**Kick-off: wireless water leak sensor**

Facility managers learn about leaks in server rooms, wiring closets and plant rooms when equipment fails. We will build them a battery-powered wireless water leak sensor: a small case on a wall or rack side, with a sensing rope on the floor below. Volume is 50,000 a year.

**Sensing**
- At least 2 m of rope, which finds a puddle 50 mm long anywhere along it.
- It must report a cut or unplugged rope.
- The rope is replaced by hand, without opening the case.

**Radio and power**
- It reports by Bluetooth Low Energy to access points already on site.
- It runs on ordinary AA cells (IEC LR6, up to 14.5 x 50.5 mm) for at least four years. A cell put in backwards must do no harm.
- Some sites will feed it by USB-C, 5 V, 0.2 A at most, with plug bodies up to 12.35 x 6.5 mm. USB must never charge the cells.

**Case and mounting**
- At most 135 mm high, 75 mm wide and 30 mm off the wall, without the cable; at most 200 g with cells, without the rope.
- It goes up with two 3.5 mm countersunk wood screws (7 mm heads), or on bare steel without drilling.
- Taking it down must need a tool. It must go back to the same place after a cell change, with only 10 mm free above it.
- Screwed to a wall, it must stand a 50 N downward tug on its cable.
- A status light shows at the front. Reset and "report now" are worked by finger or pen with the case closed.

**Environment**
- Indoors, 0 to 55 °C, IPX5, because pipes burst above it too.

We are a plastics and rubber moulder with bench assembly by hand. No mould may have more than three slides, and we have no two-shot machines.

**Design reasoning**

Positions are in millimetres: x from the centreline, y up from the case's lowest point, z out from the wall.

**1. What the brief really loads**

The sensor weighs little, about 1.5 N. The hard cases are the 50 N tug, water jets on every opening, and four years on one set of cells. Two AA cells in series give 3 V. With about 2,500 mAh, four years (35,040 h) allow a mean drain of 71 µA, so the radio must sleep nearly all the time.

**2. Cells side by side, board around them**

End to end, two cells take 101 of the 135 mm allowed. That leaves 34 mm for the cable and USB entries below and a clear antenna above. Side by side, the bay is 51.5 long and leaves 35 mm below and 30 mm above.

A full board in front of the cells is the obvious next step. The bay's ceiling ends at z 20.3. With the USB socket on the board's front, add the board (1.6), half the socket (1.6), half its plug opening (4.1) and the cover (2.3), and the case is 29.9 deep with no clearance. With the socket on the back it is still about 27 before any clearance, because the crowned cover lies some 2.9 lower at the board's edges. So the board lies at z 10.4 to 12, cut to a C around the bay. Its spine on the left carries the two switches, its top strip the antenna, and its lower tongue the USB socket. The open side of the C leaves room for the battery latch. The case comes to 26 deep.

**3. Two openings, each with its own seal**

If the cells were reached through the front cover, each change would disturb six screws and the main gasket. The cells get their own door at the back, hidden by the wall plate.

- **Cover:** a silicone gasket sits in a groove in the cover and presses on a ledge in the housing. It stands 2.0 out of the groove and closes to 1.4, a squeeze of 30 %. It is a separate ring because we cannot mould two shots. Six screws pull the cover down from behind, and ribs stiffen it between them.
- **Door:** a 3 mm closed-cell sponge frame closes to 1.85, or 38 %. The door has two tabs on the left and a U-shaped spring latch on the right.
- **Small openings:** nylon washers under the case screws, a silicone ring round the USB socket (1.1 in a 0.8 gap, 27 %), and silicone button caps with unbroken membranes.

**4. A bay that forgives the user**

The bay is 29.5 wide for two cells of 14.5 and a thin lift-out ribbon. Both plus ends point down, and the board joins the cells in series. Ribs stand about 0.8 out from the lower wall on both sides of each plus contact. The raised tip of a correct cell passes between them; the flat end of a reversed one stops on them. The minus contact is a sloping leaf, so a cell pressed straight in rides up it.

**5. Hang it, then bolt it**

The plate stays on the wall. The case goes over four hooks and slides down 5 mm, half the room allowed above. A sprung tongue with a 0.6 nub holds it down.

An M3 screw from below makes removal need a tool. A screw that clamped the case would put its torque into plastic. This one seats its head on a brass insert, and its tip stops 0.4 short of a lug on the plate, so it only blocks the lift. Backed off 5.5 it frees the 5 mm lift, and a clip keeps it captive.

For bare steel, a 30 x 1.5 magnet sits in the plate behind a lip. Alone it would let plate and case pull off together by hand, so two 31 x 13 pads of acrylic foam tape also stick the plate down. They are 0.6 thick in recesses 0.5 deep: pressed by hand they meet the steel, and the magnet stays as close to it. On a screwed plate their film stays on.

**6. A lead, not a socket in the wall**

A socket on the board would be simpler, but a snagged rope would pull on its solder joints. A short lead leaves through a grommet whose flange bears on the inside of the wall. The flange rests on about 70 mm², so 50 N gives 50/70 = 0.7 MPa.

The lead is 16.2 left of centre and the hooks act about 25 either side. The left hooks therefore take 50 x (25 + 16.2)/50 = 41 N.

**7. The rope and its connector**

The rope is a bought twisted cable, 5 mm across and 2.4 m long; the drawing shows a 90 mm stretch, as the rest is uniform. Two sensing wires lie in its grooves and turn once in 36 mm, so a 50 mm puddle meets both once it is about 1 mm deep. Two buried return wires are soldered to them at the far end. A cut or unplugged rope then reads as an open loop, which is why the connector has four poles.

The connector has a 5.6 nose with a flat for keying and a 1 mm O-ring in a 0.8 gap (20 %). The plug's soft lip, open to 4.7, snaps into a neck behind the nose, to be pulled off by hand.

**8. Materials and processes at 50,000 a year**

- **Housing, cover, door, plate:** injection moulded in PC-ABS V0, a flame-rated grade because the case holds cells and a supply. Draft is about 1°. The housing needs three slides: both flanks and the lower end. Windows under the plate's hooks save slides there.
- **Light pipe:** clear PC, moulded, gated on its flange away from the polished ends.
- **Gasket, socket seal, button caps:** compression moulded silicone, parted clear of the sealing faces.
- **Door seal:** die-cut adhesive sponge, so it is flat and of one thickness.
- **Contacts:** 0.25 stainless 301 strip, blanked, formed and nickel plated, with inside bends of 1.0.
- **Grommet, both barrels, end cap:** TPE moulded over the cables, which must run out of the tool.
- **Board:** four-layer FR4.
- **Bought:** USB socket, LED, switches, header and its plug, lead, connector inserts, O-ring, rope, magnet, tape pads, ribbon, screws, washers, insert, clip, cells.

**9. Order of assembly**

1. Solder the LED, USB socket, lead header, switches and contacts to the board; fit the USB seal.
2. Solder the cables and overmould their ends; crimp the board plug on the lead; put the O-ring on the socket's nose.
3. Press the hot insert into the housing. Thread the lead out from inside, socket first, and seat the grommet.
4. Lay the board in 1.8 high and slide it down, so that the USB socket enters its port. Plug in the lead and push in the button caps.
5. Glue the light pipe into the cover, press in the gasket, close the cover, and drive six screws with washers.
6. Glue in the ribbon; fit cells, liner and door.
7. Glue the magnet into the plate, stick the tape pads into its back and hang the case on it. Drive the lock screw, then push its clip on from behind, below the plate's edge.
8. Plug in the rope.

**10. Check against the brief**

- Size: met, 119.0 x 65.9 x 26.0 with the cable collar.
- Mass: met, about 150 g.
- Room above: met, 5 mm.
- LR6 cells: met. Reversed cell: met, held at least 0.5 clear of the plus contact.
- Four years: to be tested against 71 µA less the cells' self-discharge, which must be worked out for use up to 55 °C.
- USB plug: met for bodies with corners rounded by at least 0.8, as the 14.6 x 8.2 recess has round ends. Current limit and no charging: to be tested on the board.
- Bluetooth reach: to be tested.
- Rope length: met, 2.4 m. Puddle and cut-rope alarms: to be tested.
- Rope swap with the case closed: met. By hand: the pull-off force is to be tested.
- A tool to take the case down, and the same place after a cell change: met on a screwed plate; missed on bare steel until the tape is tested. With the tape, only a blade should free the plate. But a pull of 100 N at the case's lower end turns the plate about its top edge and puts 100 x 102/62.6 = 163 N on the lower pad, or 0.4 MPa on its 403 mm². Acrylic foam tape weakens with heat and may not bear that, so larger pads must be worked out. Before release for bare steel, the tape's hold against a pull by hand must be tested up to 55 °C.
- Wall screws: met, with two 4 mm countersunk holes. Bare steel: the hold of magnet and tape is to be tested.
- 50 N tug on a screwed plate: to be tested, left hooks first.
- IPX5 and 0 to 55 °C: to be tested.
- Light: to be tested, as 0.7 of air lies between the LED and the light pipe. Buttons by pen: met; by finger: to be tested, as the cap stands 0.35 out and must go in at least 0.45.
- Three slides, no two-shot: met.

Weak spots, some still open:

- On the magnet alone the case should slide at about 6 N. It carries the weight, not a tug. The hold-down should need about 10 N to free, so until the tape's hold is tested the plate must be held while the case is lifted off it.
- The cover will creep under the gasket. I estimate that the squeeze falls to 16 % at the worst place, so IPX5 needs an aged sample.
- The latch's bend is strained to about 2 % if it is pulled to its stop. That is near the limit for PC-ABS bent repeatedly, so the latch must be cycled before release, and its stop set closer if the bend crazes.
- The cells can only be reached with the case off the wall.

design.py (build123d, millimetres) builds the pieces and their assembly, and ends with product, the parts list, where each made piece names the folder of its shop programs. Its other words: bodies: what moves as one, the first standing still; joins: how the copies of a body hold; joints: a tree, each at 0 in the pose drawn; after: joints that move first; holds_by: the pair that keeps a setting, or hand, or load; lifts_off: kept on by its weight, or free to be pulled out; flexible: thin and springy; stops: copies that meet at the end of a range; followers: pushed along until they touch; cables: drawn only; order: each copy with the way it comes from, and how far; show: about six seconds of the product at work; stands: false if it is held, hung or bolted down; mounted: what a wall, door or bench holds; comes_out: pulls right out; in_place: wound, tied or threaded where it sits; limbs: a latch, tab or flap that bends as part of its piece; yearly: how many are made in a year; spec: the ratings, loads, sizes and flows of such a product; turn: leaves its place by turning; tools: tool points with their payload. Part 1 of 2:

FILE: design.py
"""Wireless water leak sensor: a sealed case on a wall plate, with a lead, an in-line connector and a sensing rope."""

import functools
import math

from build123d import *


# Case pieces: x across, y up from the point of the lower end, z out from the wall.
LENGTH, WIDTH, DEPTH = 117.1, 65.9, 26.0
TOP_R, TOP_CORNER, LOW_CORNER, VEE = 120, 8, 9.5, 7
CROWN, RIDGE = 4, 6  # the front's fall to each side, and its slope at the ridge's sharp end
BACK, FLOOR, WEB = 2, 2, 1.6  # plate, housing floor and inner walls
DRAFT, SHUT_OFF, PLAY, CLEAR = 1, 3, 0.2, 0.3  # degrees; a moulded fit's play, and room where pieces pass

# Housing sections: z, inset of sides and top, inset of the lower end, radius at the point
OUTSIDE = [(24, 0, 0, 2), (20, 0.1, 0.15, 10), (16, 0.25, 0.4, 25), (12, 0.55, 1, 50), (8.5, 1.1, 2.1, 85), (5.5, 2.3, 4.1, 115), (3.2, 4.4, 7, 130), (BACK, 7.3, 10.4, 130)]
INSIDE = [(25, 2.55, 2.55, 2), (20, 2.65, 2.7, 10), (16, 2.75, 2.9, 25), (12.4, 2.9, 3.3, 50), (9.2, 3.3, 4.2, 80), (6.7, 4.2, 5.7, 105), (4.9, 5.7, 8, 115), (BACK + FLOOR, 8, 11, 120)]

# Cover and its seal; soft seals have their free size and stand in the middle of their gap
COVER, SEAM = 2.3, 0.1
LIP, GLAND, GROOVE = 1.05, 1.4, 0.8  # the gasket is pressed into the cover's groove and seals on the housing's ledge
TONGUE_IN, TONGUE, TONGUE_H = 2.95, 1.1, 2
GASKET_IN, GASKET_W, GASKET_H, GASKET_GRIP = 1.5, 1, 2.8, 0.05  # 20 Shore A; what stands out of the groove is squeezed 30 % at the screws, 16 % where the cover creeps most
FRAME_X, FRAME_LOW, FRAME_TOP, FRAME_Z = 19, 12, 109, 17.5  # ribs that stiffen the cover against the gasket
WINDOW, WINDOW_D = (23.5, 105.2), 2.8
PIPE_SEAT, PIPE_HEAD, PIPE_FLANGE_D, PIPE_FLANGE, PIPE_D, PIPE_L = 20.6, 3.2, 5.4, 1.2, 4, 7.1

# Board, clamped by the case screws between the housing's wells and the cover's bosses
BOARD_Z, BOARD_T, BOARD_HALF, BOARD_LOW, BOARD_TOP, BOARD_SLIDE = 10.4, 1.6, 28.3, 13, 111.3, 1.8
BOARD_FACE = BOARD_Z + BOARD_T
SCREW_X = 23.5
BOARD_SCREWS = [*((x, y) for y in (20, 97) for x in (-SCREW_X, SCREW_X)), (-SCREW_X, 61)]
SIDE_SCREW = (SCREW_X, 44)  # beside the latch, where a spacer stands for the board
SCREWS = [*BOARD_SCREWS, SIDE_SCREW]
SCREW_D, SCREW_L, PILOT_D, PILOT_L, CLEAR_D, BOSS_D, WELL_D, WASHER_T = 2.2, 9.5, 1.65, 9.2, 2.7, 4.4, 5.3, 0.3
RESTS = [(0, 14), (0, 102)]

# The lower end: USB socket, lead, lock screw and notch
RECESS_W, RECESS_H, RECESS_Y = 14.6, 8.2, 3  # clears a USB Type-C plug body of 12.35 x 6.5
USB_W, USB_H, USB_L, USB_Y = 8.94, 3.2, 8.6, 3.1
PORT_Z = BOARD_FACE + USB_H / 2
SEAL_GAP, SEAL_T, SEAL_L, SEAL_GRIP = 0.8, 1.1, 1.5, 0.1  # squeezed 27 %
USB_LIP, USB_COLLAR = 0.3, 0.5  # the seal lies between them
LEAD_X, LEAD_Z, LEAD_D, LEAD_L, COLLAR_D, COLLAR_Y, GROMMET_D = -16.2, 13, 3.7, 48, 5, -1.9, 10.4
FLANGE_Y, FLANGE_W, FLANGE_T, FLANGE_FRONT, FLANGE_REAR, BEAD, LEAD_IN = 7.7, 15, 2.5, 6.4, 5.6, 0.45, 11  # the grommet goes in from inside
LOCK_X, LOCK_Z, LOCK_BORE, LOCK_Y = 11.9, 9, 6, 7.4
LOCK_D, LOCK_L, LOCK_PITCH, LOCK_TRAVEL, INSERT_D, INSERT_L = 3, 12, 0.5, 5.5, 4, 4  # the head seats on the insert
CLIP_D, CLIP_GROOVE, CLIP_T = 4.5, 1.9, 0.5  # DIN 6799 1.9: it meets the insert once the screw is clear of the lug
NOTCH_X, NOTCH_W, NOTCH_Y, NOTCH_Z = 22, 7.6, 7.8, 7

# Cell bay for two IEC 60086 LR6 cells, 14.5 x 50.5 at most, both with the plus end down
CELL_D, CELL_L, CELL_X = 14.3, 50.3, 7.4
BAY_Y, BAY_W, BAY_L, BAY_Z, TROUGH_R = 61, 29.5, 51.5, 18.7, 7
RIBBON_W, RIBBON_T = 8, 0.1
CELL_Z, CELL_TOP = BAY_Z - RIBBON_T - CELL_D / 2, BAY_Y - BAY_L / 2 + 0.12 + CELL_L
SHOULDER, SHOULDER_X, RIB = 0.8, 4, 1  # the shoulders keep a reversed cell off the plus contact
RAMP_W, RAMP_H, RAMP_Z, RAMP_SINK = 2, 0.45, 7.5, 0.1  # a ramp leads each cell's pip over the end of its plus plate
RAMP_Y = BAY_Y - BAY_L / 2 - (BAY_Z - RAMP_Z) * math.tan(math.radians(DRAFT))  # the wall's face under the crest

# Contacts are soldered to the board before it goes in; as it slides home, the plus plates meet the bay's lower wall
STRIP_T, STRIP_W, STRIP_R, SPAN = 0.25, 6, 1, 5.8
PIN_W, PIN_PITCH, PIN_L, PIN_HOLE = 1, 4, 2.8, 1.3
TERMINAL_Y = BAY_L / 2 + SPAN - STRIP_T / 2
PLUS_Z, MINUS_Z = BAY_Z + WEB + CLEAR + STRIP_T / 2, 7.6  # their backs: over the wall, and under the board
PLUS_PATH = [(SPAN, BOARD_FACE - PLUS_Z - PIN_L), (SPAN, 0), (0, 0), (0.18, -12.5)]
MINUS_PATH = [(SPAN, MINUS_Z - BOARD_Z - PIN_L), (SPAN, 0), (1.5, 0), (-0.93, -6.7), (0.1, -8.3)]  # the leaf rises from the bay's mouth, so a cell rides up it
LEAF_FREE = 14  # degrees of preload in the minus leaf: 2 N on the shortest cell, 7 N on the longest
PLUS_FREE = 3  # degrees of preload in the plus plate, which keep its end on the wall behind the ramp

# Battery door, its liner and its latch
DOOR_W, DOOR_L, DOOR_R, DOOR_Z, DOOR_T, DOOR_H = 39, 61.4, 4, BACK + PLAY, 1.5, 2.9
LAND_Z, LEDGE_Z, SLOT_Z = 5.55, 3.8, 6.4  # the liner's seat; ledges and slots that take tabs, latch and hooks
LINER_T, LINER_W, LINER_R = 3, 3, 0.5  # soft closed-cell sponge, squeezed 38 % with about 13 N
TABS, TAB_W, TAB_L, TAB_T = (BAY_Y - 11, BAY_Y + 11), 6.5, 2.2, 1.25
LATCH_W, LATCH_T, LATCH_Z, LATCH_X, CATCH_X, LATCH_BARB, LATCH_GAP, NAIL_W = 18, 1.3, 15, (18.3, 22.4), 24, 0.9, 1.7, 10
BARB_RISE = 0.25  # the barb dips as the latch bends back; its rise and the room over the door's rim let it pass the catch

# Backplate
PLATE_W, PLATE_LOW, PLATE_TOP, PLATE_R = 55.5, 18, 102, 4
MAGNET_D, MAGNET_T, MAGNET_Y, MAGNET_LIP = 30, 1.5, 63, 0.8  # a steel rack draws it against the lip
TAPES, TAPE_W, TAPE_L, TAPE_T = [(4.8, 39.4), (0, 93)], 31, 13, 0.5  # 0.6 thick when free; drawn pressed flush with the plate's back
WALL_HOLES, WALL_HOLE_D, WALL_HEAD_D = [(-16, 40), (16, 80)], 4, 7.2  # for 3.5 countersunk wood screws with heads of 7
HOOKS, HOOK_L, HOOK_X, POST_X, HOOK_T, LIFT = (34, 90), 4.5, 22.7, 24.9, 1.8, 5
LUG_Y, LUG_W, LUG_L, LUG_Z, LUG_LEAD = LOCK_Y + LOCK_L + 2 * PLAY, 6, 4.6, 10.8, 1.2  # the screw's tip stays clear of the lug until the case is lifted
DETENT_X, DETENT_W, DETENT_L, DETENT_T, SLIT = -6, 14, 12.5, 1.2, 1.2  # a sprung tongue whose nub holds the case down with about 10 N
NUB_Y, NUB_W, NUB_H = PLATE_LOW + 1.5, 8, 0.6

# Buttons in the left wall, and the lead's header
BUTTONS, CAP_X, CAP_D, CAP_FLANGE, CAP_HOLE, CAP_NECK, CAP_L, STROKE = (50, 72), -32.45, 7.2, 0.9, 5.6, 1.5, 4.3, 0.25
SWITCH_X = CAP_X + CAP_L + PLAY + 2.05
HEADER, HEADER_H, WIRE_PITCH, CORE_D = (-12, 21), 4.25, 1, 0.7

# In-line connector and rope; the connector's own z = 0 is its split
SOCKET_BARREL, PLUG_BARREL, BARREL_D, BARREL_END, BARREL_STRAIGHT, SPLIT = 13.3, 20.1, 10.4, 6.3, 13.5, 0.1
NOSE_D, NOSE_L, SOCKET_L, CUP_D, CUP_L, POLE_D, POLE_L, RING_Z = 5.6, 9, 7, 7.6, 13, 1, 2.5, -3.1
NECK_D, NECK_L, AIR_ROOM = 4.6, 1.5, 1.5  # the plug barrel's lip snaps into the nose's neck; room under the nose takes the trapped air
KEY_Y, KEY_L = 2.1, 4.5  # a flat that finds its way 2 before the pins meet
POLES = [(-1.7, 0.5), (1.7, 0.5), (-1.1, -1.45), (1.1, -1.45)]
ROPE_D, LOBE_D, SENSE_D, SENSE_AT, TWIST, ROPE_TURN = 5, 2.7, 1, 0.95, 36, 49
ROPE_L = 90
END_D, END_L, END_GRIP, RETURN_D = 7.5, 12, 8, 0.5  # the cap on the rope's far end
SPLIT_Y = COLLAR_Y - LEAD_L - SOCKET_BARREL
HANG = -SPLIT_Y + SPLIT + PLUG_BARREL + ROPE_L + END_L

LOW = (Align.CENTER, Align.CENTER, Align.MIN)
HIGH = (Align.CENTER, Align.CENTER, Align.MAX)


def slope(degrees):
    return math.tan(math.radians(degrees))


def outline(side=0, low=None, point=2):
    """The case seen from the front, set in at sides and top by side and at the lower end by low."""
    low, half = side if low is None else low, WIDTH / 2 - side
    foot, head = low + half * slope(VEE), LENGTH - TOP_R + math.sqrt((TOP_R - side) ** 2 - half**2)
    with BuildSketch() as shape:
        with BuildLine():
            Polyline((-half, head), (-half, foot), (0, low), (half, foot), (half, head))
            ThreePointArc((half, head), (0, LENGTH - side), (-half, head))
        make_face()
        for level, radius in ((2, TOP_CORNER - min(side, 4)), (1, LOW_CORNER - min(side, 4)), (0, point)):
            fillet(shape.vertices().group_by(Axis.Y)[level], radius)
    return shape.sketch


def tub(rows):
    with BuildPart() as body:
        loft([Pos(Z=z) * outline(*row) for z, *row in rows])
    return body.part


@functools.cache
def before(depth, reach=2):
    """All that lies before a surface depth behind the front: a ridge at the lower end that fades into an arc at the top."""
    top, half = DEPTH - depth, WIDTH / 2 + reach
    with BuildPart() as space:
        for y in (-reach, LENGTH + reach):
            ridge = slope(RIDGE) * (1 - y / LENGTH)
            fall = ridge * half + (CROWN - ridge * WIDTH / 2) * (2 * half / WIDTH) ** 2
            with BuildSketch(Plane.XZ.offset(-y)):
                with BuildLine():
                    Bezier((0, top), (half / 2, top - ridge * half / 2), (half, top - fall))
                    Polyline((half, top - fall), (half, 2 * DEPTH), (0, 2 * DEPTH), (0, top))
                make_face()
        loft(ruled=True)
        mirror(about=Plane.YZ)
    return space.part


def band(inset, width, front, back):
    """A ring along the case's edge, between two depths behind the front."""
    with BuildPart() as ring:
        with BuildSketch():
            add(outline(inset))
            if width:
                add(outline(inset + width), mode=Mode.SUBTRACT)
        extrude(amount=DEPTH + 1)
        add(before(back), mode=Mode.INTERSECT)
        add(before(front), mode=Mode.SUBTRACT)
    return ring.part


def peg(width, length, corner, height, arch=0, taper=DRAFT):
    """A drafted block with its tip, width x length, at z = 0 and its foot below; arch rounds the tip's long edges."""
    with BuildPart() as block:
        with BuildSketch():
            if width == length == 2 * corner:
                Circle(corner)
            elif length == 2 * corner:
                SlotOverall(width, length)
            elif corner:
                RectangleRounded(width, length, corner)
            else:
                Rectangle(width, length)
        extrude(amount=-height)
        draft(block.faces() - block.faces().filter_by(Plane.XY), Plane.XY, taper)
        if arch:
            fillet(block.edges().group_by(Axis.Z)[-1].filter_by(Axis.Y), arch)
    return block.part


def pin(diameter, height, taper=DRAFT):
    return peg(diameter, diameter, diameter / 2, height, taper=taper)


def nub(width, grow=0):
    """The detent's ridge along x, with flanks at 45 degrees; grown, its groove."""
    with BuildPart() as ridge:
        with BuildSketch(Plane.YZ):
            Trapezoid(3 * NUB_H + 6 * grow, NUB_H + grow, 45, align=(Align.CENTER, Align.MIN))
        extrude(amount=width / 2, both=True)
    return ridge.part


def nub_grooves(wall=0):
    """In the housing's back, at both ends of the lift; with wall, the skin round them."""
    return [Pos(DETENT_X, y, BACK) * nub(NUB_W + 1.5 + 2 * wall, SEAM + wall) for y in (NUB_Y, NUB_Y - LIFT)]


def from_below(x, y, z):
    return Location((x, y, z), (-90, 0, 0))


def from_side(side, x, y, z):
    return Location(Plane((side * x, y, z), x_dir=(0, 1, 0), z_dir=(-side, 0, 0)))


def turned(profile):
    """A round piece about z, from its (radius, z) corners."""
    with BuildPart() as piece:
        with BuildSketch(Plane.XZ):
            Polygon(*profile, align=None)
        revolve(axis=Axis.Z)
    return piece.part


def back_pockets(wall=0):
    """Cell bay, door recess, latch well, lug pocket, notch and screw wells; with wall, the skin round them."""
    lug_low, lug_top = LOCK_Y + INSERT_L, LUG_Y + LUG_L + 2 * PLAY
    pockets = [  # x, y, z of the floor; width, length, corner radius, arch
        (0, BAY_Y, BAY_Z, BAY_W, BAY_L, 0, TROUGH_R),
        (0, BAY_Y, LAND_Z, DOOR_W + 2 * PLAY, DOOR_L + 2 * PLAY, DOOR_R + PLAY, 0),
        ((LATCH_X[0] + CATCH_X - CLEAR) / 2, BAY_Y, LATCH_Z + 2 * PLAY, CATCH_X - LATCH_X[0] - PLAY / 2, LATCH_W + 2 * PLAY, 0, 1.5),
        (LOCK_X, (lug_low + lug_top) / 2, LOCK_Z + CLIP_D / 2 + CLEAR, LUG_W + 4 * PLAY, lug_top - lug_low, 0.5, 0),
        (LOCK_X, lug_low - 0.6, LOCK_Z - INSERT_D / 2 - WEB, LUG_W - 1, 4, 0.5, 0),  # cores out the lock screw's boss
        (NOTCH_X, NOTCH_Y / 2, NOTCH_Z, NOTCH_W, NOTCH_Y, 0.5, 0),
        *[(x, y, BOARD_Z - WEB, WELL_D, WELL_D, WELL_D / 2, 0) for x, y in SCREWS]]
    return [Pos(x, y, z + wall) * peg(w + 2 * wall, l + 2 * wall, r and r + wall, z + wall, arch and arch + wall) for x, y, z, w, l, r, arch in pockets]


def side_slots(side):
    """Slots in one flank: x of the floor, y, length, lowest z."""
    length = HOOK_L + LIFT + CLEAR
    hooks = [(HOOK_X - CLEAR, y - length / 2, length, 0) for y in HOOKS]
    door = [(CATCH_X - 1, BAY_Y, LATCH_W + 2 * CLEAR, LEDGE_Z)] if side > 0 else [(DOOR_W / 2 - 0.5, y, TAB_W + 2 * CLEAR, LEDGE_Z) for y in TABS]
    return hooks + door


def side_openings(side, reach=25):
    """What one flank's slide forms: hook slots with their ledges, and the door's slots; buttons on the left, the nail's gap on the right."""
    with BuildPart() as ledge:
        Box(4, HOOK_L + 1, 2 * LEDGE_Z, align=HIGH)
        chamfer(ledge.faces().sort_by(Axis.Y)[0].edges(), 0.6)  # leads the hook in
    with BuildPart() as steel:
        for x, y, length, low in side_slots(side):
            add(from_side(side, x, y, (low + SLOT_Z) / 2) * peg(length, SLOT_Z - low, 0, reach))
        with Locations([(side * (POST_X - CLEAR - 2), y - HOOK_L / 2 + 0.5, LEDGE_Z) for y in HOOKS]):
            add(ledge.part, mode=Mode.SUBTRACT)
        if side > 0:
            add(from_side(side, CATCH_X - 0.5, BAY_Y, LAND_Z / 2) * peg(NAIL_W, LAND_Z, 0, reach))
        for y in BUTTONS if side < 0 else ():
            add(from_side(side, -CAP_X - CAP_FLANGE, y, PORT_Z) * pin(CAP_D + SEAM, reach))
            with Locations(from_side(side, -CAP_X - CAP_FLANGE, y, PORT_Z)):
                Cylinder(CAP_HOLE / 2, CAP_NECK + 1, align=LOW)
    return steel.part


def end_openings(reach=25):
    """What the lower end's slide forms: USB port, grommet bore and lock screw bore."""
    with BuildPart() as steel:
        with Locations(from_below(0, RECESS_Y, PORT_Z)):
            add(peg(RECESS_W, RECESS_H, RECESS_H / 2, reach))
        fillet(steel.edges().group_by(Axis.Y)[-1], 0.6)
        with BuildSketch(Plane(from_below(0, RECESS_Y, PORT_Z))):
            SlotOverall(USB_W + 2 * SEAL_GAP, USB_H + 2 * SEAL_GAP)
        extrude(amount=WEB + 1)
        add(from_below(LEAD_X, FLANGE_Y + 0.5, LEAD_Z) * pin(GROMMET_D + SEAM, reach))
        with Locations(from_below(LOCK_X, LOCK_Y, LOCK_Z)):
            add(pin(LOCK_BORE, reach))
            Cylinder(INSERT_D / 2, INSERT_L + 1, align=LOW)
    return steel.part


def bay_end(end):
    """The frame of one end of the bay: y outward from the wall's inner face, z from the floor's outer face."""
    return Location((0, BAY_Y + end * BAY_L / 2, BAY_Z + WEB), (0, 0, 90 - 90 * end))


def leaf_slots():
    """The bay's upper wall is open behind each minus leaf."""
    return [Location((x, BAY_Y + BAY_L / 2 + WEB, LAND_Z + WEB), (0, 180, 0)) * peg(STRIP_W + 2 * CLEAR, 2 * WEB - PLAY, 0, CELL_D, taper=SHUT_OFF) for x in (-CELL_X, CELL_X)]


def ramp_cores():
    """The steel that forms each ramp's back, through the contact's window; it leaves a shallow groove behind the plus plate."""
    blade = Pos(Y=-1) * peg(RAMP_W + 2 * CLEAR, 2, 0, CELL_D, taper=SHUT_OFF)
    return [Location((x, RAMP_Y - RAMP_SINK, RAMP_Z), (180 + DRAFT - SHUT_OFF, 0, 0)) * blade for x in (-CELL_X, CELL_X)]

def make_housing():
    bay, *pockets = back_pockets()
    with BuildPart() as room:
        add(tub(INSIDE))
        add(back_pockets(WEB), mode=Mode.SUBTRACT)
        for side in (-1, 1):
            for x, y, length, _ in side_slots(side):
                add(Pos(side * (x - WEB + 8), y, SLOT_Z + WEB) * peg(16, length + 2 * WEB, 1, SLOT_Z), mode=Mode.SUBTRACT)
        for x, y, z, width, height in ((0, RECESS_Y + WEB, PORT_Z, RECESS_W + 2.6, RECESS_H + 2.6), (LEAD_X, FLANGE_Y - SEAM, LEAD_Z, FLANGE_W, 2 * FLANGE_FRONT), (LOCK_X, LOCK_Y + INSERT_L - 0.5, LOCK_Z, LOCK_BORE + 2.6, LOCK_BORE + 2.6)):
            add(Pos(x, y / 2, z + height / 2) * peg(width, y, 0, z + height / 2, height / 2 - 0.5), mode=Mode.SUBTRACT)
        with Locations((LEAD_X, FLANGE_Y + 0.5, LEAD_Z - FLANGE_REAR - PLAY)), GridLocations(5, 0, 2, 1):  # the grommet's flange lies on these ribs, one way round
            add(peg(RIB, 2 * FLANGE_T, 0, 4), mode=Mode.SUBTRACT)
        with Locations([(x, y, BOARD_Z) for x, y in RESTS]):
            add(peg(5, RIB, RIB / 2, BOARD_Z - BACK), mode=Mode.SUBTRACT)
        add(Pos(*SIDE_SCREW, BOARD_FACE) * pin(WELL_D, BOARD_T + 1), mode=Mode.SUBTRACT)
        add(Pos(BAY_W / 2 + WEB, BAY_Y, LATCH_Z + 0.5) * peg(2 * WEB, LATCH_W + 3, 0, LATCH_Z - LAND_Z), mode=Mode.SUBTRACT)  # bay and latch well share a wall
    with BuildPart() as cell_room:
        add(bay)
        with Locations(Location((0, BAY_Y - BAY_L / 2, LAND_Z + 1), (0, 180, 0))), GridLocations(2 * CELL_X, 0, 2, 1), GridLocations(2 * SHOULDER_X, 0, 2, 1):
            add(peg(RIB, 2 * SHOULDER - 0.3, 0, CELL_D, taper=0.7), mode=Mode.SUBTRACT)
        with Locations(Location((0, BAY_Y, BAY_Z - 3), (0, 180, 90))), GridLocations(BAY_L / 2, 0, 2, 1):
            add(peg(BAY_L / 4, RIB, RIB / 2, 4), mode=Mode.SUBTRACT)
    with BuildPart() as housing:
        add(tub(OUTSIDE))
        add([room.part, cell_room.part, *pockets], mode=Mode.SUBTRACT)
        add(band(LIP, 0, -1, COVER + GLAND), mode=Mode.SUBTRACT)
        add(before(COVER + SEAM), mode=Mode.SUBTRACT)
        add([side_openings(-1), side_openings(1), end_openings()], mode=Mode.SUBTRACT)
        add([*leaf_slots(), *ramp_cores(), *nub_grooves()], mode=Mode.SUBTRACT)
        with BuildSketch(*(Plane.YZ.offset(x) for x in (-CELL_X, CELL_X))):
            Polygon((RAMP_Y - 2 * RAMP_SINK, LAND_Z), (RAMP_Y + RAMP_H, RAMP_Z), (RAMP_Y - 2 * RAMP_SINK, RAMP_Z + RAMP_H + 2 * RAMP_SINK), align=None)
        extrude(amount=RAMP_W / 2, both=True)
        with Locations([(x, y, BOARD_FACE) for x, y in SCREWS]):
            Hole(CLEAR_D / 2, BOARD_T + WEB + 1)
        for end in (-1, 1):  # windows for the contacts, chamfered under their bends
            for x in (-CELL_X, CELL_X):
                with BuildSketch(Plane(bay_end(end) * Location(Plane.YZ.offset(x)))):
                    Polygon((0, -3), (0, -0.7), (1.2, 0.5), (-3.4, 0.5), (-3.4, -3), align=None)
                extrude(amount=STRIP_W / 2 + CLEAR, both=True, mode=Mode.SUBTRACT)
    return housing.part

def make_cover():
    with BuildPart() as cover:
        with Locations([Pos(x, y, BOARD_FACE) * Rot(Y=180) for x, y in SCREWS]):
            add(pin(BOSS_D, DEPTH - BOARD_FACE))
        ribs = [(x, (FRAME_LOW + FRAME_TOP) / 2, RIB, FRAME_TOP - FRAME_LOW + RIB) for x in (-FRAME_X, FRAME_X)]  # x, y, width, length
        ribs += [(0, y, 2 * FRAME_X, RIB) for y in (FRAME_LOW, FRAME_TOP)]
        ribs += [(math.copysign(FRAME_X + SCREW_X, x) / 2, y, SCREW_X - FRAME_X, RIB) for x, y in SCREWS]
        add([Location((x, y, FRAME_Z), (0, 180, 0)) * peg(width, length, 0, DEPTH - FRAME_Z, taper=0.7) for x, y, width, length in ribs])
        with Locations([(x, y, BOARD_FACE + PILOT_L) for x, y in SCREWS]):
            add(pin(PILOT_D, PILOT_L, 0.7), mode=Mode.SUBTRACT)
        with Locations((*WINDOW, PIPE_SEAT)):
            Cylinder(PIPE_FLANGE_D / 2, DEPTH - PIPE_SEAT, align=LOW)
        with Locations(Location((LEAD_X, FLANGE_Y + FLANGE_T + 1.8, LEAD_Z), (0, 180, 0))), GridLocations(2 * (FRAME_X + LEAD_X), 0, 2, 1):  # stops behind the grommet
            add(peg(RIB, 3, 0, DEPTH - LEAD_Z, taper=0.7))
        add(before(COVER / 2), mode=Mode.SUBTRACT)
        add([band(0, 0, 0, COVER), band(TONGUE_IN, TONGUE, COVER / 2, COVER + TONGUE_H)])
        add(band(GASKET_IN + GASKET_GRIP, GASKET_W - 2 * GASKET_GRIP, COVER - GROOVE, COVER + GLAND), mode=Mode.SUBTRACT)
        with Locations((*WINDOW, DEPTH)):
            Hole(WINDOW_D / 2)
    return cover.part


def make_gasket():
    middle = COVER + (GLAND - GROOVE) / 2
    with BuildPart() as gasket:
        add(band(GASKET_IN, GASKET_W, middle - GASKET_H / 2, middle + GASKET_H / 2))
    return gasket.part


def make_light_pipe():
    with BuildPart() as pipe:
        Cylinder((WINDOW_D - PLAY) / 2, PIPE_HEAD, align=LOW)
        fillet(pipe.edges().sort_by(Axis.Z)[-1], 0.3)
        Cylinder(PIPE_FLANGE_D / 2, PIPE_FLANGE, align=HIGH)
        add(Pos(Z=-PIPE_L) * Rot(Y=180) * pin(PIPE_D - 0.3, PIPE_L - PIPE_FLANGE))
    return pipe.part


def make_board():
    """C-shaped round the cell bay, with a tongue for the USB socket and a notch for the lock screw."""
    spine, shoulder = -BAY_W / 2 - WEB - 0.9, BOARD_TOP - 3.4
    bay_top = BAY_Y + BAY_L / 2 + WEB + 0.7
    bay_low = 2 * BAY_Y - bay_top - BOARD_SLIDE
    left, right, notch, tongue = LOCK_X - 5.6, LOCK_X + 5.6, LUG_Y + LUG_L + WEB + 1, USB_Y + USB_LIP + SEAL_L + USB_COLLAR + PLAY
    with BuildPart() as board:
        with BuildSketch() as plan:
            with BuildLine():
                Polyline((-BOARD_HALF, shoulder), (-BOARD_HALF, BOARD_LOW), (-left, BOARD_LOW), (-left, tongue), (left, tongue), (left, notch), (right, notch), (right, BOARD_LOW),
                         (BOARD_HALF, BOARD_LOW), (BOARD_HALF, bay_low), (spine, bay_low), (spine, bay_top), (BOARD_HALF, bay_top), (BOARD_HALF, shoulder))
                ThreePointArc((BOARD_HALF, shoulder), (0, BOARD_TOP), (-BOARD_HALF, shoulder))
            make_face()
            fillet(plan.vertices(), 1)
            with Locations(BOARD_SCREWS):
                Circle(CLEAR_D / 2, mode=Mode.SUBTRACT)
            with Locations((0, BAY_Y)), GridLocations(2 * CELL_X, 2 * TERMINAL_Y, 2, 2), GridLocations(PIN_PITCH, 0, 2, 1):
                Circle(PIN_HOLE / 2, mode=Mode.SUBTRACT)
        extrude(amount=BOARD_T)
    return board.part


def contact(path):
    """A strip bent along its (y, z) middle line, with two solder pins."""
    with BuildPart() as strip:
        with BuildSketch(Plane.YZ):
            with BuildLine() as middle:
                FilletPolyline(*path, radius=STRIP_R + STRIP_T / 2)
            trace(middle.edges(), STRIP_T)
        extrude(amount=STRIP_W / 2, both=True)
        with BuildSketch(Plane.XZ.offset(-SPAN)):
            with Locations((0, path[0][1])):
                Rectangle(2 * STRIP_W, 2 * PIN_L)
                with GridLocations(PIN_PITCH, 0, 2, 1):
                    Rectangle(PIN_W, 2 * PIN_L, mode=Mode.SUBTRACT)
        extrude(amount=1, both=True, mode=Mode.SUBTRACT)
    return strip.part


def make_plus_contact():
    return contact(PLUS_PATH)


def make_minus_contact():
    return contact(MINUS_PATH)


def make_ribbon():
    """Glued to the bay's left wall, it runs round both cells; a pull on its end lifts them out."""
    floor, tail, half = BAY_Z - RIBBON_T / 2, CELL_Z - CELL_D / 2 - RIBBON_T, BAY_W / 2 - RIBBON_T / 2
    left, right = (-half - (floor - LAND_Z - 1) * slope(DRAFT), LAND_Z + 1), (half + (floor - tail) * slope(DRAFT), tail)
    with BuildPart() as ribbon:
        with BuildSketch(Plane.XZ):
            with BuildLine() as middle:
                FilletPolyline(left, (-half, floor), (half, floor), right, (-CELL_X, tail), radius=TROUGH_R - RIBBON_T / 2)
            trace(middle.edges(), RIBBON_T)
        extrude(amount=RIBBON_W / 2, both=True)
    return ribbon.part


def make_battery_door():
    (root, bend), tip, barb_z = LATCH_X, CATCH_X - PLAY, LEDGE_Z + 0.05
    with BuildPart() as latch:  # a U-spring with a barb on its free leg, whose thick foot stops on the door's edge
        with BuildSketch(Plane.XZ.offset(-BAY_Y)) as side:
            Polygon((root - 0.15, DOOR_Z), (DOOR_W / 2 + 0.05, DOOR_Z), (root + LATCH_T + 0.3, LATCH_Z - LATCH_T), (bend - LATCH_T, LATCH_Z - LATCH_T), (DOOR_W / 2 + LATCH_GAP, DOOR_Z), (tip, DOOR_Z), (tip - 0.15, barb_z),
                    (CATCH_X + LATCH_BARB, barb_z + BARB_RISE), (CATCH_X + LATCH_BARB, barb_z + BARB_RISE + 0.5), (tip - 0.45, SLOT_Z), (bend - 0.1, LATCH_Z), (root + 0.2, LATCH_Z), align=None)
            fillet(side.vertices().group_by(Axis.Y)[-2], 0.55)
            fillet(side.vertices().group_by(Axis.Y)[-1], 0.55 + LATCH_T)
        extrude(amount=LATCH_W, both=True)
        add(latch_wedge(), mode=Mode.INTERSECT)
    with BuildPart() as door:
        with BuildSketch(Plane.XY.offset(DOOR_Z)), Locations((0, BAY_Y)):
            RectangleRounded(DOOR_W, DOOR_L, DOOR_R)
        extrude(amount=DOOR_H)
        with Locations([(-DOOR_W / 2, y, barb_z) for y in TABS]):
            Box(2 * TAB_L, TAB_W, TAB_T, align=LOW)
        chamfer(door.edges().group_by(Axis.X)[0].group_by(Axis.Z)[-1], 0.5)
        add(latch.part)
        with BuildSketch(Plane.XY.offset(DOOR_Z + DOOR_T)), Locations((0, BAY_Y)):
            RectangleRounded(DOOR_W - 2 * DOOR_T, DOOR_L - 2 * DOOR_T, DOOR_R - DOOR_T)
        extrude(amount=DOOR_H, mode=Mode.SUBTRACT)
    return door.part


def latch_wedge():
    """The latch's width, which narrows toward the bend so that the mould's halves shut on each other."""
    half, knee = LATCH_W / 2, LEDGE_Z + 0.35
    narrow = half - (DEPTH - knee) * slope(SHUT_OFF)
    with BuildPart() as wedge:
        with BuildSketch(Plane.YZ), Locations((BAY_Y, 0)):
            Polygon((-half, 0), (half, 0), (half, knee), (narrow, DEPTH), (-narrow, DEPTH), (-half, knee), align=None)
        extrude(amount=WIDTH / 2)
    return wedge.part


def make_liner():
    """A frame in the door's rim that seals round the bay."""
    width, length = DOOR_W - 2 * DOOR_T, DOOR_L - 2 * DOOR_T
    with BuildPart() as liner:
        with BuildSketch():
            RectangleRounded(width, length, DOOR_R - DOOR_T)
            RectangleRounded(width - 2 * LINER_W, length - 2 * LINER_W, LINER_R, mode=Mode.SUBTRACT)
        extrude(amount=LINER_T)
    return liner.part


def hook_windows():
    """The openings under the hooks' lips."""
    return [Pos(side * (HOOK_X + POST_X - PLAY) / 2, y - HOOK_L / 2, LEDGE_Z + PLAY) * peg(POST_X - HOOK_X + PLAY, HOOK_L + PLAY, 0, LEDGE_Z + 1, taper=SHUT_OFF) for side in (-1, 1) for y in HOOKS]


def tongue_room():
    """Room on the wall side for the detent's tongue to bend."""
    return Pos(DETENT_X, PLATE_LOW, BACK - DETENT_T) * peg(DETENT_W + 2 * SLIT, 2 * DETENT_L, 0, BACK, taper=SHUT_OFF)


def make_backplate():
    height, reach = LEDGE_Z + PLAY + HOOK_T, PLATE_W / 2 - HOOK_X - PLAY
    with BuildPart() as hook:
        add(peg(reach, HOOK_L - 0.08, 0, height - BACK))
        chamfer(hook.edges().group_by(Axis.Z)[-1], 0.8)
    with BuildPart() as lug:  # the lock screw's lug and its ribs; it enters first, and its point finds the place
        add(peg(LUG_W, WEB, 0, LUG_Z - BACK))
        chamfer(lug.edges().group_by(Axis.Z)[-1].filter_by(Axis.Y), LUG_LEAD)
        with Locations((0, LUG_L / 2 - 0.4, -LUG_LEAD)), GridLocations(LUG_W - 2.2, 0, 2, 1):
            add(peg(1.3, LUG_L - 0.8, 0, LUG_Z - LUG_LEAD - BACK))
    with BuildPart() as plate:
        with BuildSketch():
            with Locations((0, (PLATE_LOW + PLATE_TOP) / 2)):
                RectangleRounded(PLATE_W, PLATE_TOP - PLATE_LOW, PLATE_R)
            with Locations((DETENT_X, PLATE_LOW)), GridLocations(DETENT_W + SLIT, 0, 2, 1):
                SlotOverall(2 * DETENT_L, SLIT, rotation=90, mode=Mode.SUBTRACT)
        extrude(amount=BACK)
        with Locations((0, MAGNET_Y, BACK)):
            CounterBoreHole(MAGNET_D / 2 - MAGNET_LIP, (MAGNET_D + PLAY) / 2, MAGNET_T)
        with Locations([(x, y, BACK) for x, y in WALL_HOLES]):
            CounterSinkHole(WALL_HOLE_D / 2, WALL_HEAD_D / 2, counter_sink_angle=90)
        with Locations([(side * (HOOK_X + reach / 2), y - HOOK_L / 2, height) for side in (-1, 1) for y in HOOKS]):
            add(hook.part)
        add([Pos(LOCK_X, LUG_Y + WEB / 2, LUG_Z) * lug.part, Pos(DETENT_X, NUB_Y, BACK) * nub(NUB_W)])
        add([*hook_windows(), tongue_room()], mode=Mode.SUBTRACT)
        add([Pos(x, y, TAPE_T) * peg(TAPE_W + 2 * CLEAR, TAPE_L + 2 * CLEAR, 0, BACK) for x, y in TAPES], mode=Mode.SUBTRACT)
    return plate.part


def make_socket_seal():
    with BuildPart() as seal:
        with BuildSketch():
            for grow, mode in ((SEAL_T - SEAL_GRIP, Mode.ADD), (-SEAL_GRIP, Mode.SUBTRACT)):
                SlotOverall(USB_W + 2 * grow, USB_H + 2 * grow, mode=mode)
        extrude(amount=SEAL_L)
        chamfer(seal.faces().sort_by(Axis.Z)[0].outer_wire().edges(), 0.5, 0.8, reference=seal.faces().sort_by(Axis.Z)[0])
    return seal.part


def make_button_cap():
    """70 Shore A. Flange, neck and barb grip the wall; the pip stands 1.2 proud in a dish, and works the switch after 0.8 with 4 N."""
    neck, seat, bore, rim, dish, skin, stem, pip = CAP_HOLE / 2 + 0.15, CAP_FLANGE + CAP_NECK, 2.3, 3.2, 0.75, 0.4, 1.5, 0.45
    with BuildPart() as cap:
        add(turned([(0, -pip), (stem, -pip), (stem, dish), (bore, dish), (rim, 0), (CAP_D / 2, 0), (CAP_D / 2, CAP_FLANGE), (neck, CAP_FLANGE), (neck, seat), (neck + 0.4, seat), (neck + 0.4, seat + 0.4),
                    (neck - 0.2, seat + 1), (bore, seat + 1), (bore, dish + skin), (stem, dish + skin), (stem, CAP_L), (0, CAP_L)]))
        fillet(cap.edges().sort_by(Axis.Z)[0], 0.3)
    return cap.part


def grommet_form():
    """Collar, a body flush with the housing, a sealing bead, and the flange that bears on the wall's inside at z = 0."""
    body = GROMMET_D / 2
    with BuildPart() as grommet:
        Cylinder(body, FLANGE_Y, align=HIGH)
        add(from_below(LEAD_X, FLANGE_Y, LEAD_Z).inverse() * tub(OUTSIDE), mode=Mode.INTERSECT)
        add(turned([(0, COLLAR_Y - FLANGE_Y), (COLLAR_D / 2, COLLAR_Y - FLANGE_Y), (COLLAR_D / 2, -2.6), (body, -2.6), (body + BEAD, -1.6), (body + BEAD, -1.1), (body, -0.6), (0, -0.6)]))
        fillet(grommet.edges().sort_by(Axis.Z)[0], 0.3)
        with BuildSketch(), Locations((0, (FLANGE_REAR - FLANGE_FRONT) / 2)):
            RectangleRounded(FLANGE_W, FLANGE_FRONT + FLANGE_REAR, 4.5)
        extrude(amount=FLANGE_T)
    return grommet.part


def make_grommet():
    with BuildPart() as grommet:
        add(grommet_form())
        Hole(LEAD_D / 2)
    return grommet.part


def socket_barrel_form():
    with BuildPart() as barrel:
        with BuildSketch(Plane.XZ) as side:
            with BuildLine():
                wide, narrow = (BARREL_D / 2 - 0.1, 0), (BARREL_END / 2, SOCKET_BARREL)
                Polyline(wide, (0, 0), (0, SOCKET_BARREL), narrow)
                TangentArc(wide, narrow, tangent=(0, 1))
            make_face()
            fillet(side.vertices().sort_by(Axis.X)[-1], 0.3)
            fillet(side.vertices().group_by(Axis.Y)[-1].sort_by(Axis.X)[-1], 0.7)
        revolve(axis=Axis.Z)
    return barrel.part


def make_socket_barrel():
    with BuildPart() as barrel:
        add(socket_barrel_form())
        add(make_socket_insert(), mode=Mode.SUBTRACT)
        Hole(LEAD_D / 2)
    return barrel.part


def plug_barrel_form():
    with BuildPart() as barrel:
        with BuildSketch(Plane.XZ) as side:
            Polygon((0, 0), (0, -PLUG_BARREL), (BARREL_END / 2, -PLUG_BARREL), (BARREL_D / 2, -BARREL_STRAIGHT), (BARREL_D / 2, 0), align=None)
            for level, radius in ((2, 0.3), (1, 8), (0, 0.3)):
                fillet(side.vertices().group_by(Axis.Y)[level].sort_by(Axis.X)[-1], radius)
        revolve(axis=Axis.Z)
    return barrel.part


def plug_mouth():
    """The opening in the plug barrel's lip, with a lead-in and two notches that let the air out."""
    lip, bore = NECK_D / 2 + 0.05, NOSE_D / 2 + 0.05
    with BuildPart() as mouth:
        add(turned([(0, 0), (bore + 0.1, 0), (lip, -0.7), (lip, -NECK_L), (0, -NECK_L)]))
        Box(2 * bore - 0.1, 0.8, NECK_L, align=HIGH)
    return mouth.part


def make_plug_barrel():
    with BuildPart() as barrel:
        add(plug_barrel_form())
        add([plug_mouth(), plug_body(), Pos(Z=-PLUG_BARREL) * twisted(rope_section(Mode.ADD), PLUG_BARREL - CUP_L, -1)], mode=Mode.SUBTRACT)
    return barrel.part


def end_cap_form():
    with BuildPart() as cap:
        add(turned([(0, 0), (BARREL_END / 2, 0), (END_D / 2, -END_L / 4), (END_D / 2, -END_L), (0, -END_L)]))
        fillet(cap.edges().sort_by(Axis.Z)[0], 2)
    return cap.part

def rope_end(length):
    """The rope's last stretch with both loops, as the end cap holds it."""
    return [twisted(rope_section(Mode.ADD), length, -END_GRIP), *(on_rope(-END_GRIP) * Rot(Z=turn) * make_return_wire() for turn in (0, 180))]


def make_end_cap():
    with BuildPart() as cap:
        add(end_cap_form())
        add(rope_end(1), mode=Mode.SUBTRACT)
    return cap.part


# Bought parts

def make_socket_insert():
    """Four-pole socket: a collar for the barrel, and a keyed nose with a neck and a ring groove."""
    body, nose, neck, shoulder = NOSE_D / 2 + 0.4, NOSE_D / 2, NECK_D / 2, -NECK_L - 2 * SPLIT
    with BuildPart() as socket:
        add(turned([(0, -NOSE_L), (nose - 0.3, -NOSE_L), (nose, 0.5 - NOSE_L), (nose, RING_Z - 0.7), (2.05, RING_Z - 0.7), (2.05, RING_Z + 0.7), (nose, RING_Z + 0.7), (nose, shoulder), (neck, shoulder),
                    (neck, 0), (nose, 0), (nose, 2), (body, 2), (body, 4), (nose, 4), (nose, SOCKET_L), (0, SOCKET_L)]))
        with Locations((0, KEY_Y + 1, -NOSE_L)):
            Box(NOSE_D, 2, KEY_L, align=LOW, mode=Mode.SUBTRACT)
        with Locations([(x, y, -NOSE_L) for x, y in POLES]):
            Cylinder(POLE_D / 2 + 0.03, POLE_L + 0.5, align=LOW, mode=Mode.SUBTRACT)
    return socket.part


def plug_body():
    r = CUP_D / 2
    return turned([(0, -NECK_L), (0, -CUP_L), (r, -CUP_L), (r, 1 - CUP_L), (r - 0.6, 1 - CUP_L), (r - 0.6, 2.2 - CUP_L), (r, 2.2 - CUP_L), (r, -NECK_L)])


def make_plug_insert():
    bore, floor = NOSE_D / 2 + 0.05, SPLIT - NOSE_L - AIR_ROOM
    with BuildPart() as plug:
        add(plug_body())
        add(turned([(0, floor), (bore, floor), (bore, -NECK_L - 0.5), (bore + 0.25, -NECK_L), (0, -NECK_L)]), mode=Mode.SUBTRACT)
        with Locations((0, KEY_Y + 0.55, floor)):
            Box(3.8, 1, AIR_ROOM + KEY_L - PLAY, align=LOW)
        with Locations([(x, y, floor) for x, y in POLES]):
            Cylinder(POLE_D / 2, AIR_ROOM + POLE_L, align=LOW)
    return plug.part


def make_lead():
    with BuildPart() as lead:
        Cylinder(LEAD_D / 2, LEAD_IN - SPLIT_Y - SOCKET_L, align=LOW)
    return lead.part


def rope_section(wires):
    """Two white lobes, with a black sensing wire in each groove. Each lobe buries a return wire, drawn only where it comes out"""
    with BuildSketch() as section:
        with PolarLocations((ROPE_D - LOBE_D) / 2, 2):
            Circle(LOBE_D / 2)
        with PolarLocations(SENSE_AT, 2, 90):
            Circle(SENSE_D / 2, mode=wires)
    return section.face()


def on_rope(z):
    """A place along the rope's right-handed twist."""
    return Location((0, 0, z), (0, 0, 360 * z / TWIST))


def twisted(section, top=PLUG_BARREL - CUP_L, low=-ROPE_L - END_GRIP):
    return Solid.extrude_linear_with_rotation(on_rope(top) * section, (0, 0, top), (0, 0, low - top), 360 * (top - low) / TWIST)


def make_rope():
    return twisted(rope_section(Mode.SUBTRACT))


def make_sensing_wire():
    with BuildSketch() as section, Locations((0, SENSE_AT)):
        Circle(SENSE_D / 2)
    return twisted(section.face())


def make_return_wire():
    """Its bared end, bent from the middle of a lobe over to a sensing wire."""
    lobe, wire = Vector((ROPE_D - LOBE_D) / 2, 0), Vector(0, SENSE_AT)
    with BuildPart() as loop:
        with BuildSketch(), Locations(lobe):
            Circle(RETURN_D / 2)
        revolve(axis=Axis((lobe + wire) / 2, (wire - lobe).cross(Vector(0, 0, 1))), revolution_arc=180)
    return loop.part


def make_usb_socket():
    """USB Type-C receptacle: mouth 8.34 x 2.56, 6.2 deep. A sealed shell with a seal groove at its nose."""
    with BuildPart() as socket:
        for z, length, grow in ((0, USB_L, 0), (0, USB_LIP, 0.3), (USB_LIP + SEAL_L, USB_COLLAR, SEAL_T - SEAL_GRIP)):
            with BuildSketch(Plane.XY.offset(z)):
                SlotOverall(USB_W + 2 * grow, USB_H + 2 * grow)
            extrude(amount=length)
        with BuildSketch():
            SlotOverall(8.34, 2.56)
        extrude(amount=6.2, mode=Mode.SUBTRACT)
        with Locations((0, 0, 6.2)):
            Box(6.7, 0.7, 4.45, align=HIGH)
    return socket.part


def make_header():
    with BuildPart() as header:
        Box(6, 2.9, HEADER_H, align=LOW)
        with Locations((0, 0, 1)):
            Box(5, 2, HEADER_H, align=LOW, mode=Mode.SUBTRACT)
    return header.part


def make_led():
    with BuildPart() as led:
        Box(2, 1.25, 0.8, align=LOW)
    return led.part


def make_lead_plug():
    with BuildPart() as plug:
        Box(5.04, 2, HEADER_H - 1, align=HIGH)
        Box(5, 2.8, 1.8, align=LOW)
    return plug.part


def make_switch():
    with BuildPart() as switch, Locations((0.05, 0)):
        Box(2.6, 4.5, 3.3, align=LOW)
        with Locations((-1.3, 0, PORT_Z - BOARD_FACE)):
            Box(2 * (0.5 + STROKE), 2.1, 1.3, mode=Mode.SUBTRACT)
    return switch.part

def make_plunger():
    with BuildPart() as plunger, Locations((-1.4, 0, PORT_Z - BOARD_FACE)):
        Box(1.3, 2, 1.2)
    return plunger.part


def make_cell():
    r = CELL_D / 2
    return turned([(0, 0), (r - 0.4, 0), (r, 0.5), (r, 48.6), (r - 0.4, 49.1), (2.55, 49.1), (2.55, CELL_L), (0, CELL_L)])


def make_case_screw():
    with BuildPart() as screw:
        add(turned([(0, -SCREW_L), (0.2, -SCREW_L), (SCREW_D / 2, 1.76 - SCREW_L), (SCREW_D / 2, 0), (2.1, 0), (2.1, 1.06), (1.4, 1.83), (0, 1.83)]))
        with Locations((0, 0, 1.83)), PolarLocations(0, 2, angular_range=180):
            Box(2, 0.5, 1, align=HIGH, mode=Mode.SUBTRACT)
    return screw.part


def make_lock_screw():
    """M3 x 12 with an ISO 14580 head, hexalobular T10, threaded to the tip, and a groove for its clip."""
    with BuildPart() as screw:
        Cylinder(2.75, 2.4, align=LOW)
        fillet(screw.edges().sort_by(Axis.Z)[-1], 0.3)
        Cylinder(LOCK_D / 2, LOCK_L, align=HIGH)
        chamfer(screw.edges().sort_by(Axis.Z)[0], 0.3)
        with BuildSketch(Plane.XY.offset(-INSERT_L - LOCK_TRAVEL)):
            Circle(LOCK_D)
            Circle(CLIP_GROOVE / 2, mode=Mode.SUBTRACT)
        extrude(amount=-CLIP_T - 0.05, mode=Mode.SUBTRACT)
        with BuildSketch(Plane.XY.offset(2.4)):
            Circle(1.4)
            with PolarLocations(1.55, 6, 30):
                Circle(0.53, mode=Mode.SUBTRACT)
        extrude(amount=-1.3, mode=Mode.SUBTRACT)
    return screw.part


def make_clip():
    with BuildPart() as clip:
        Cylinder(CLIP_D / 2, CLIP_T, align=LOW)
        Hole(CLIP_GROOVE / 2)
        with Locations((CLIP_D / 2, 0)):
            Box(CLIP_D, 0.86 * CLIP_GROOVE, 2 * CLIP_T, mode=Mode.SUBTRACT)
    return clip.part


def make_insert():
    with BuildPart() as insert:
        Cylinder(INSERT_D / 2, INSERT_L, align=HIGH)
        Hole(LOCK_D / 2)
    return insert.part


def make_sealing_washer():
    with BuildPart() as washer:
        Cylinder(2.5, WASHER_T, align=LOW)
        Hole(SCREW_D / 2)
    return washer.part


def make_magnet():
    with BuildPart() as magnet:
        Cylinder(MAGNET_D / 2, MAGNET_T, align=LOW)
    return magnet.part


def make_tape_pad():
    with BuildPart() as pad:
        Box(TAPE_W, TAPE_L, TAPE_T, align=LOW)
    return pad.part


def make_o_ring():
    with BuildPart() as o_ring:
        Torus(2.5, 0.5)
    return o_ring.part


CASE = Location((0, 0, HANG), (90, 0, 0))
SOCKET = CASE * from_below(LEAD_X, SPLIT_Y, LEAD_Z)
PLUG = SOCKET * Pos(Z=-SPLIT)
ROPE_TOP = PLUG * Location((0, 0, -PLUG_BARREL), (0, 0, ROPE_TURN))
CONTACT_Y = BAY_L / 2 - STRIP_T / 2

if __name__ == "__main__":
    cap, cell, wire, switch, plunger = make_button_cap(), make_cell(), make_sensing_wire(), make_switch(), make_plunger()
    screw, washer, plus, minus, loop = make_case_screw(), make_sealing_washer(), make_plus_contact(), make_minus_contact(), make_return_wire()
    pad = make_tape_pad()
    assembly = Compound(children=[
        CASE * make_housing(),  # Housing-1
        CASE * make_cover(),  # Cover-1
        CASE * make_gasket(),  # Gasket-1
        CASE * Pos(*WINDOW, PIPE_SEAT) * make_light_pipe(),  # Light pipe-1
        CASE * Pos(Z=BOARD_Z) * make_board(),  # Board-1
        CASE * Pos(*WINDOW, BOARD_FACE) * make_led(),  # LED-1
        CASE * from_below(0, USB_Y, PORT_Z) * make_usb_socket(),  # USB socket-1
        CASE * from_below(0, USB_Y + USB_LIP, PORT_Z) * make_socket_seal(),  # Socket seal-1
        CASE * Pos(*HEADER, BOARD_FACE) * make_header(),  # Lead header-1
        CASE * Pos(*HEADER, BOARD_FACE + HEADER_H) * make_lead_plug(),  # Lead plug-1
        *[CASE * Pos(SWITCH_X, y, BOARD_FACE) * switch for y in BUTTONS],  # Switch
        *[CASE * Pos(SWITCH_X, y, BOARD_FACE) * plunger for y in BUTTONS],  # Switch plunger
        *[CASE * from_side(-1, -CAP_X, y, PORT_Z) * cap for y in BUTTONS],  # Button cap
        *[CASE * Location((x, BAY_Y - CONTACT_Y, PLUS_Z), (0, 0, 180)) * plus for x in (-CELL_X, CELL_X)],  # Plus contact
        *[CASE * Location((x, BAY_Y + CONTACT_Y, MINUS_Z), (0, 180, 0)) * minus for x in (-CELL_X, CELL_X)],  # Minus contact
        *[CASE * Location((x, CELL_TOP, CELL_Z), (90, 0, 0)) * cell for x in (-CELL_X, CELL_X)],  # Cell
        CASE * Pos(Y=BAY_Y) * make_ribbon(),  # Ribbon-1
        CASE * make_battery_door(),  # Battery door-1
        CASE * Pos(0, BAY_Y, (DOOR_Z + DOOR_T + LAND_Z - LINER_T) / 2) * make_liner(),  # Liner-1
        *[CASE * Pos(x, y, BOARD_Z - WEB - WASHER_T) * washer for x, y in SCREWS],  # Sealing washer
        *[CASE * Location((x, y, BOARD_Z - WEB - WASHER_T), (180, 0, 0)) * screw for x, y in SCREWS],  # Case screw
        CASE * make_backplate(),  # Backplate-1
        CASE * Pos(0, MAGNET_Y, BACK - MAGNET_T) * make_magnet(),  # Magnet-1
        *[CASE * Pos(x, y, 0) * pad for x, y in TAPES],  # Tape pad
        CASE * Location((LOCK_X, LOCK_Y, LOCK_Z), (90, 0, 0)) * make_insert(),  # Insert-1
        CASE * Location((LOCK_X, LOCK_Y, LOCK_Z), (90, 0, 0)) * make_lock_screw(),  # Lock screw-1
        CASE * Location((LOCK_X, LOCK_Y + INSERT_L + LOCK_TRAVEL + CLIP_T, LOCK_Z), (90, 0, 90)) * make_clip(),  # Clip-1
        CASE * from_below(LEAD_X, FLANGE_Y, LEAD_Z) * make_grommet(),  # Grommet-1
        SOCKET * Pos(Z=SOCKET_L) * make_lead(),  # Lead-1
        SOCKET * make_socket_insert(),  # Socket insert-1
        SOCKET * make_socket_barrel(),  # Socket barrel-1
        SOCKET * Pos(Z=RING_Z) * make_o_ring(),  # O-ring-1
        PLUG * make_plug_insert(),  # Plug insert-1
        PLUG * Rot(Z=ROPE_TURN) * make_plug_barrel(),  # Plug barrel-1
        ROPE_TOP * make_rope(),  # Rope-1
        *[ROPE_TOP * Rot(Z=turn) * wire for turn in (0, 180)],  # Sensing wire
        *[ROPE_TOP * on_rope(-ROPE_L - END_GRIP) * Rot(Z=turn) * loop for turn in (0, 180)],  # Return wire
        ROPE_TOP * on_rope(-ROPE_L) * make_end_cap(),  # End cap-1
    ])


def at(x, y, z):
    """A point of the case, in the product's frame."""
    return [x, -z, y + HANG]


def copies(name, count):
    return [f"{name}-{n + 1}" for n in range(count)]


UP, DOWN, FRONT, REAR, LEFT = [0, 0, 1], [0, 0, -1], [0, -1, 0], [0, 1, 0], [-1, 0, 0]
UNLOCK, UNPLUG = 360 * LOCK_TRAVEL / LOCK_PITCH, NOSE_L + 5
CASE_PLASTIC = {"material": "PC-ABS V0", "finish": "#f7f7f8 plastic"}
SILICONE = {"material": "silicone", "finish": "#f2f2f2 rubber"}
OVERMOULD = {"material": "TPE", "finish": "#eeeeef plastic"}  # 80 Shore A
CONTACT_STRIP = {"material": "stainless spring steel 301", "finish": "nickel", "flexible": True}
ROPE = {"bought": "twisted water sensing cable 5 mm, two sensing and two return wires", "material": "TPE"}
SWITCH = {"bought": "side-push tactile switch 4.5 x 3.4, 12 V 50 mA, 1.6 N", "material": "PBT-GF30", "finish": "black plastic"}
CONTACTS = [*copies("Plus contact", 2), *copies("Minus contact", 2)]
ROPE_PARTS = ["Rope-1", *copies("Sensing wire", 2), *copies("Return wire", 2)]

product = {
    "name": "Wireless water leak sensor",
    "yearly": 50000,
    "pieces": {
        "Housing": {"folder": "housing", **CASE_PLASTIC},
        "Cover": {"folder": "cover", **CASE_PLASTIC},
        "Battery door": {"folder": "battery_door", **CASE_PLASTIC},
        "Backplate": {"folder": "backplate", **CASE_PLASTIC},
        "Light pipe": {"folder": "light_pipe", "material": "PC", "finish": "clear"},
        "Gasket": {"folder": "gasket", **SILICONE},
        "Liner": {"folder": "liner", "material": "foam", "finish": "#f2f2f2 rubber"},
        "Socket seal": {"folder": "socket_seal", **SILICONE},
        "Button cap": {"folder": "button_cap", **SILICONE},
        "Grommet": {"folder": "grommet", **OVERMOULD},
        "Socket barrel": {"folder": "socket_barrel", **OVERMOULD},
        "Plug barrel": {"folder": "plug_barrel", **OVERMOULD},
        "End cap": {"folder": "end_cap", **OVERMOULD},
        "Plus contact": {"folder": "plus_contact", **CONTACT_STRIP},
        "Minus contact": {"folder": "minus_contact", **CONTACT_STRIP},
        "Board": {"folder": "board", "material": "FR4", "finish": "green plastic"},
        "LED": {"bought": "surface-mount LED 2.0 x 1.25 x 0.8, green", "material": "PA6", "finish": "white plastic"},
        "USB socket": {"bought": "USB Type-C receptacle, 6-pin, watertight, with seal groove, 5 V 3 A", "material": "stainless steel 304", "finish": "blackened steel", "grams": 0.8},
        "Lead header": {"bought": "wire-to-board header, 4-pin, 1.0 pitch, 1 A", "material": "PA6", "finish": "#e8e0c8 plastic"},
        "Lead plug": {"bought": "crimp plug, 4-pin, 1.0 pitch, 1 A", "material": "PBT-GF30", "finish": "white plastic"},
        "Switch": SWITCH,
        "Switch plunger": SWITCH,
        "Cell": {"bought": "CELL AA", "grams": 23},
        "Ribbon": {"bought": "woven polyester ribbon 8 x 0.1", "material": "fabric", "finish": "white fabric", "flexible": True},
        "Case screw": {"bought": "TAPPING 2.2x9.5"},
        "Sealing washer": {"bought": "NYLON M2"},
        "Magnet": {"bought": "MAGNET 30x1.5"},
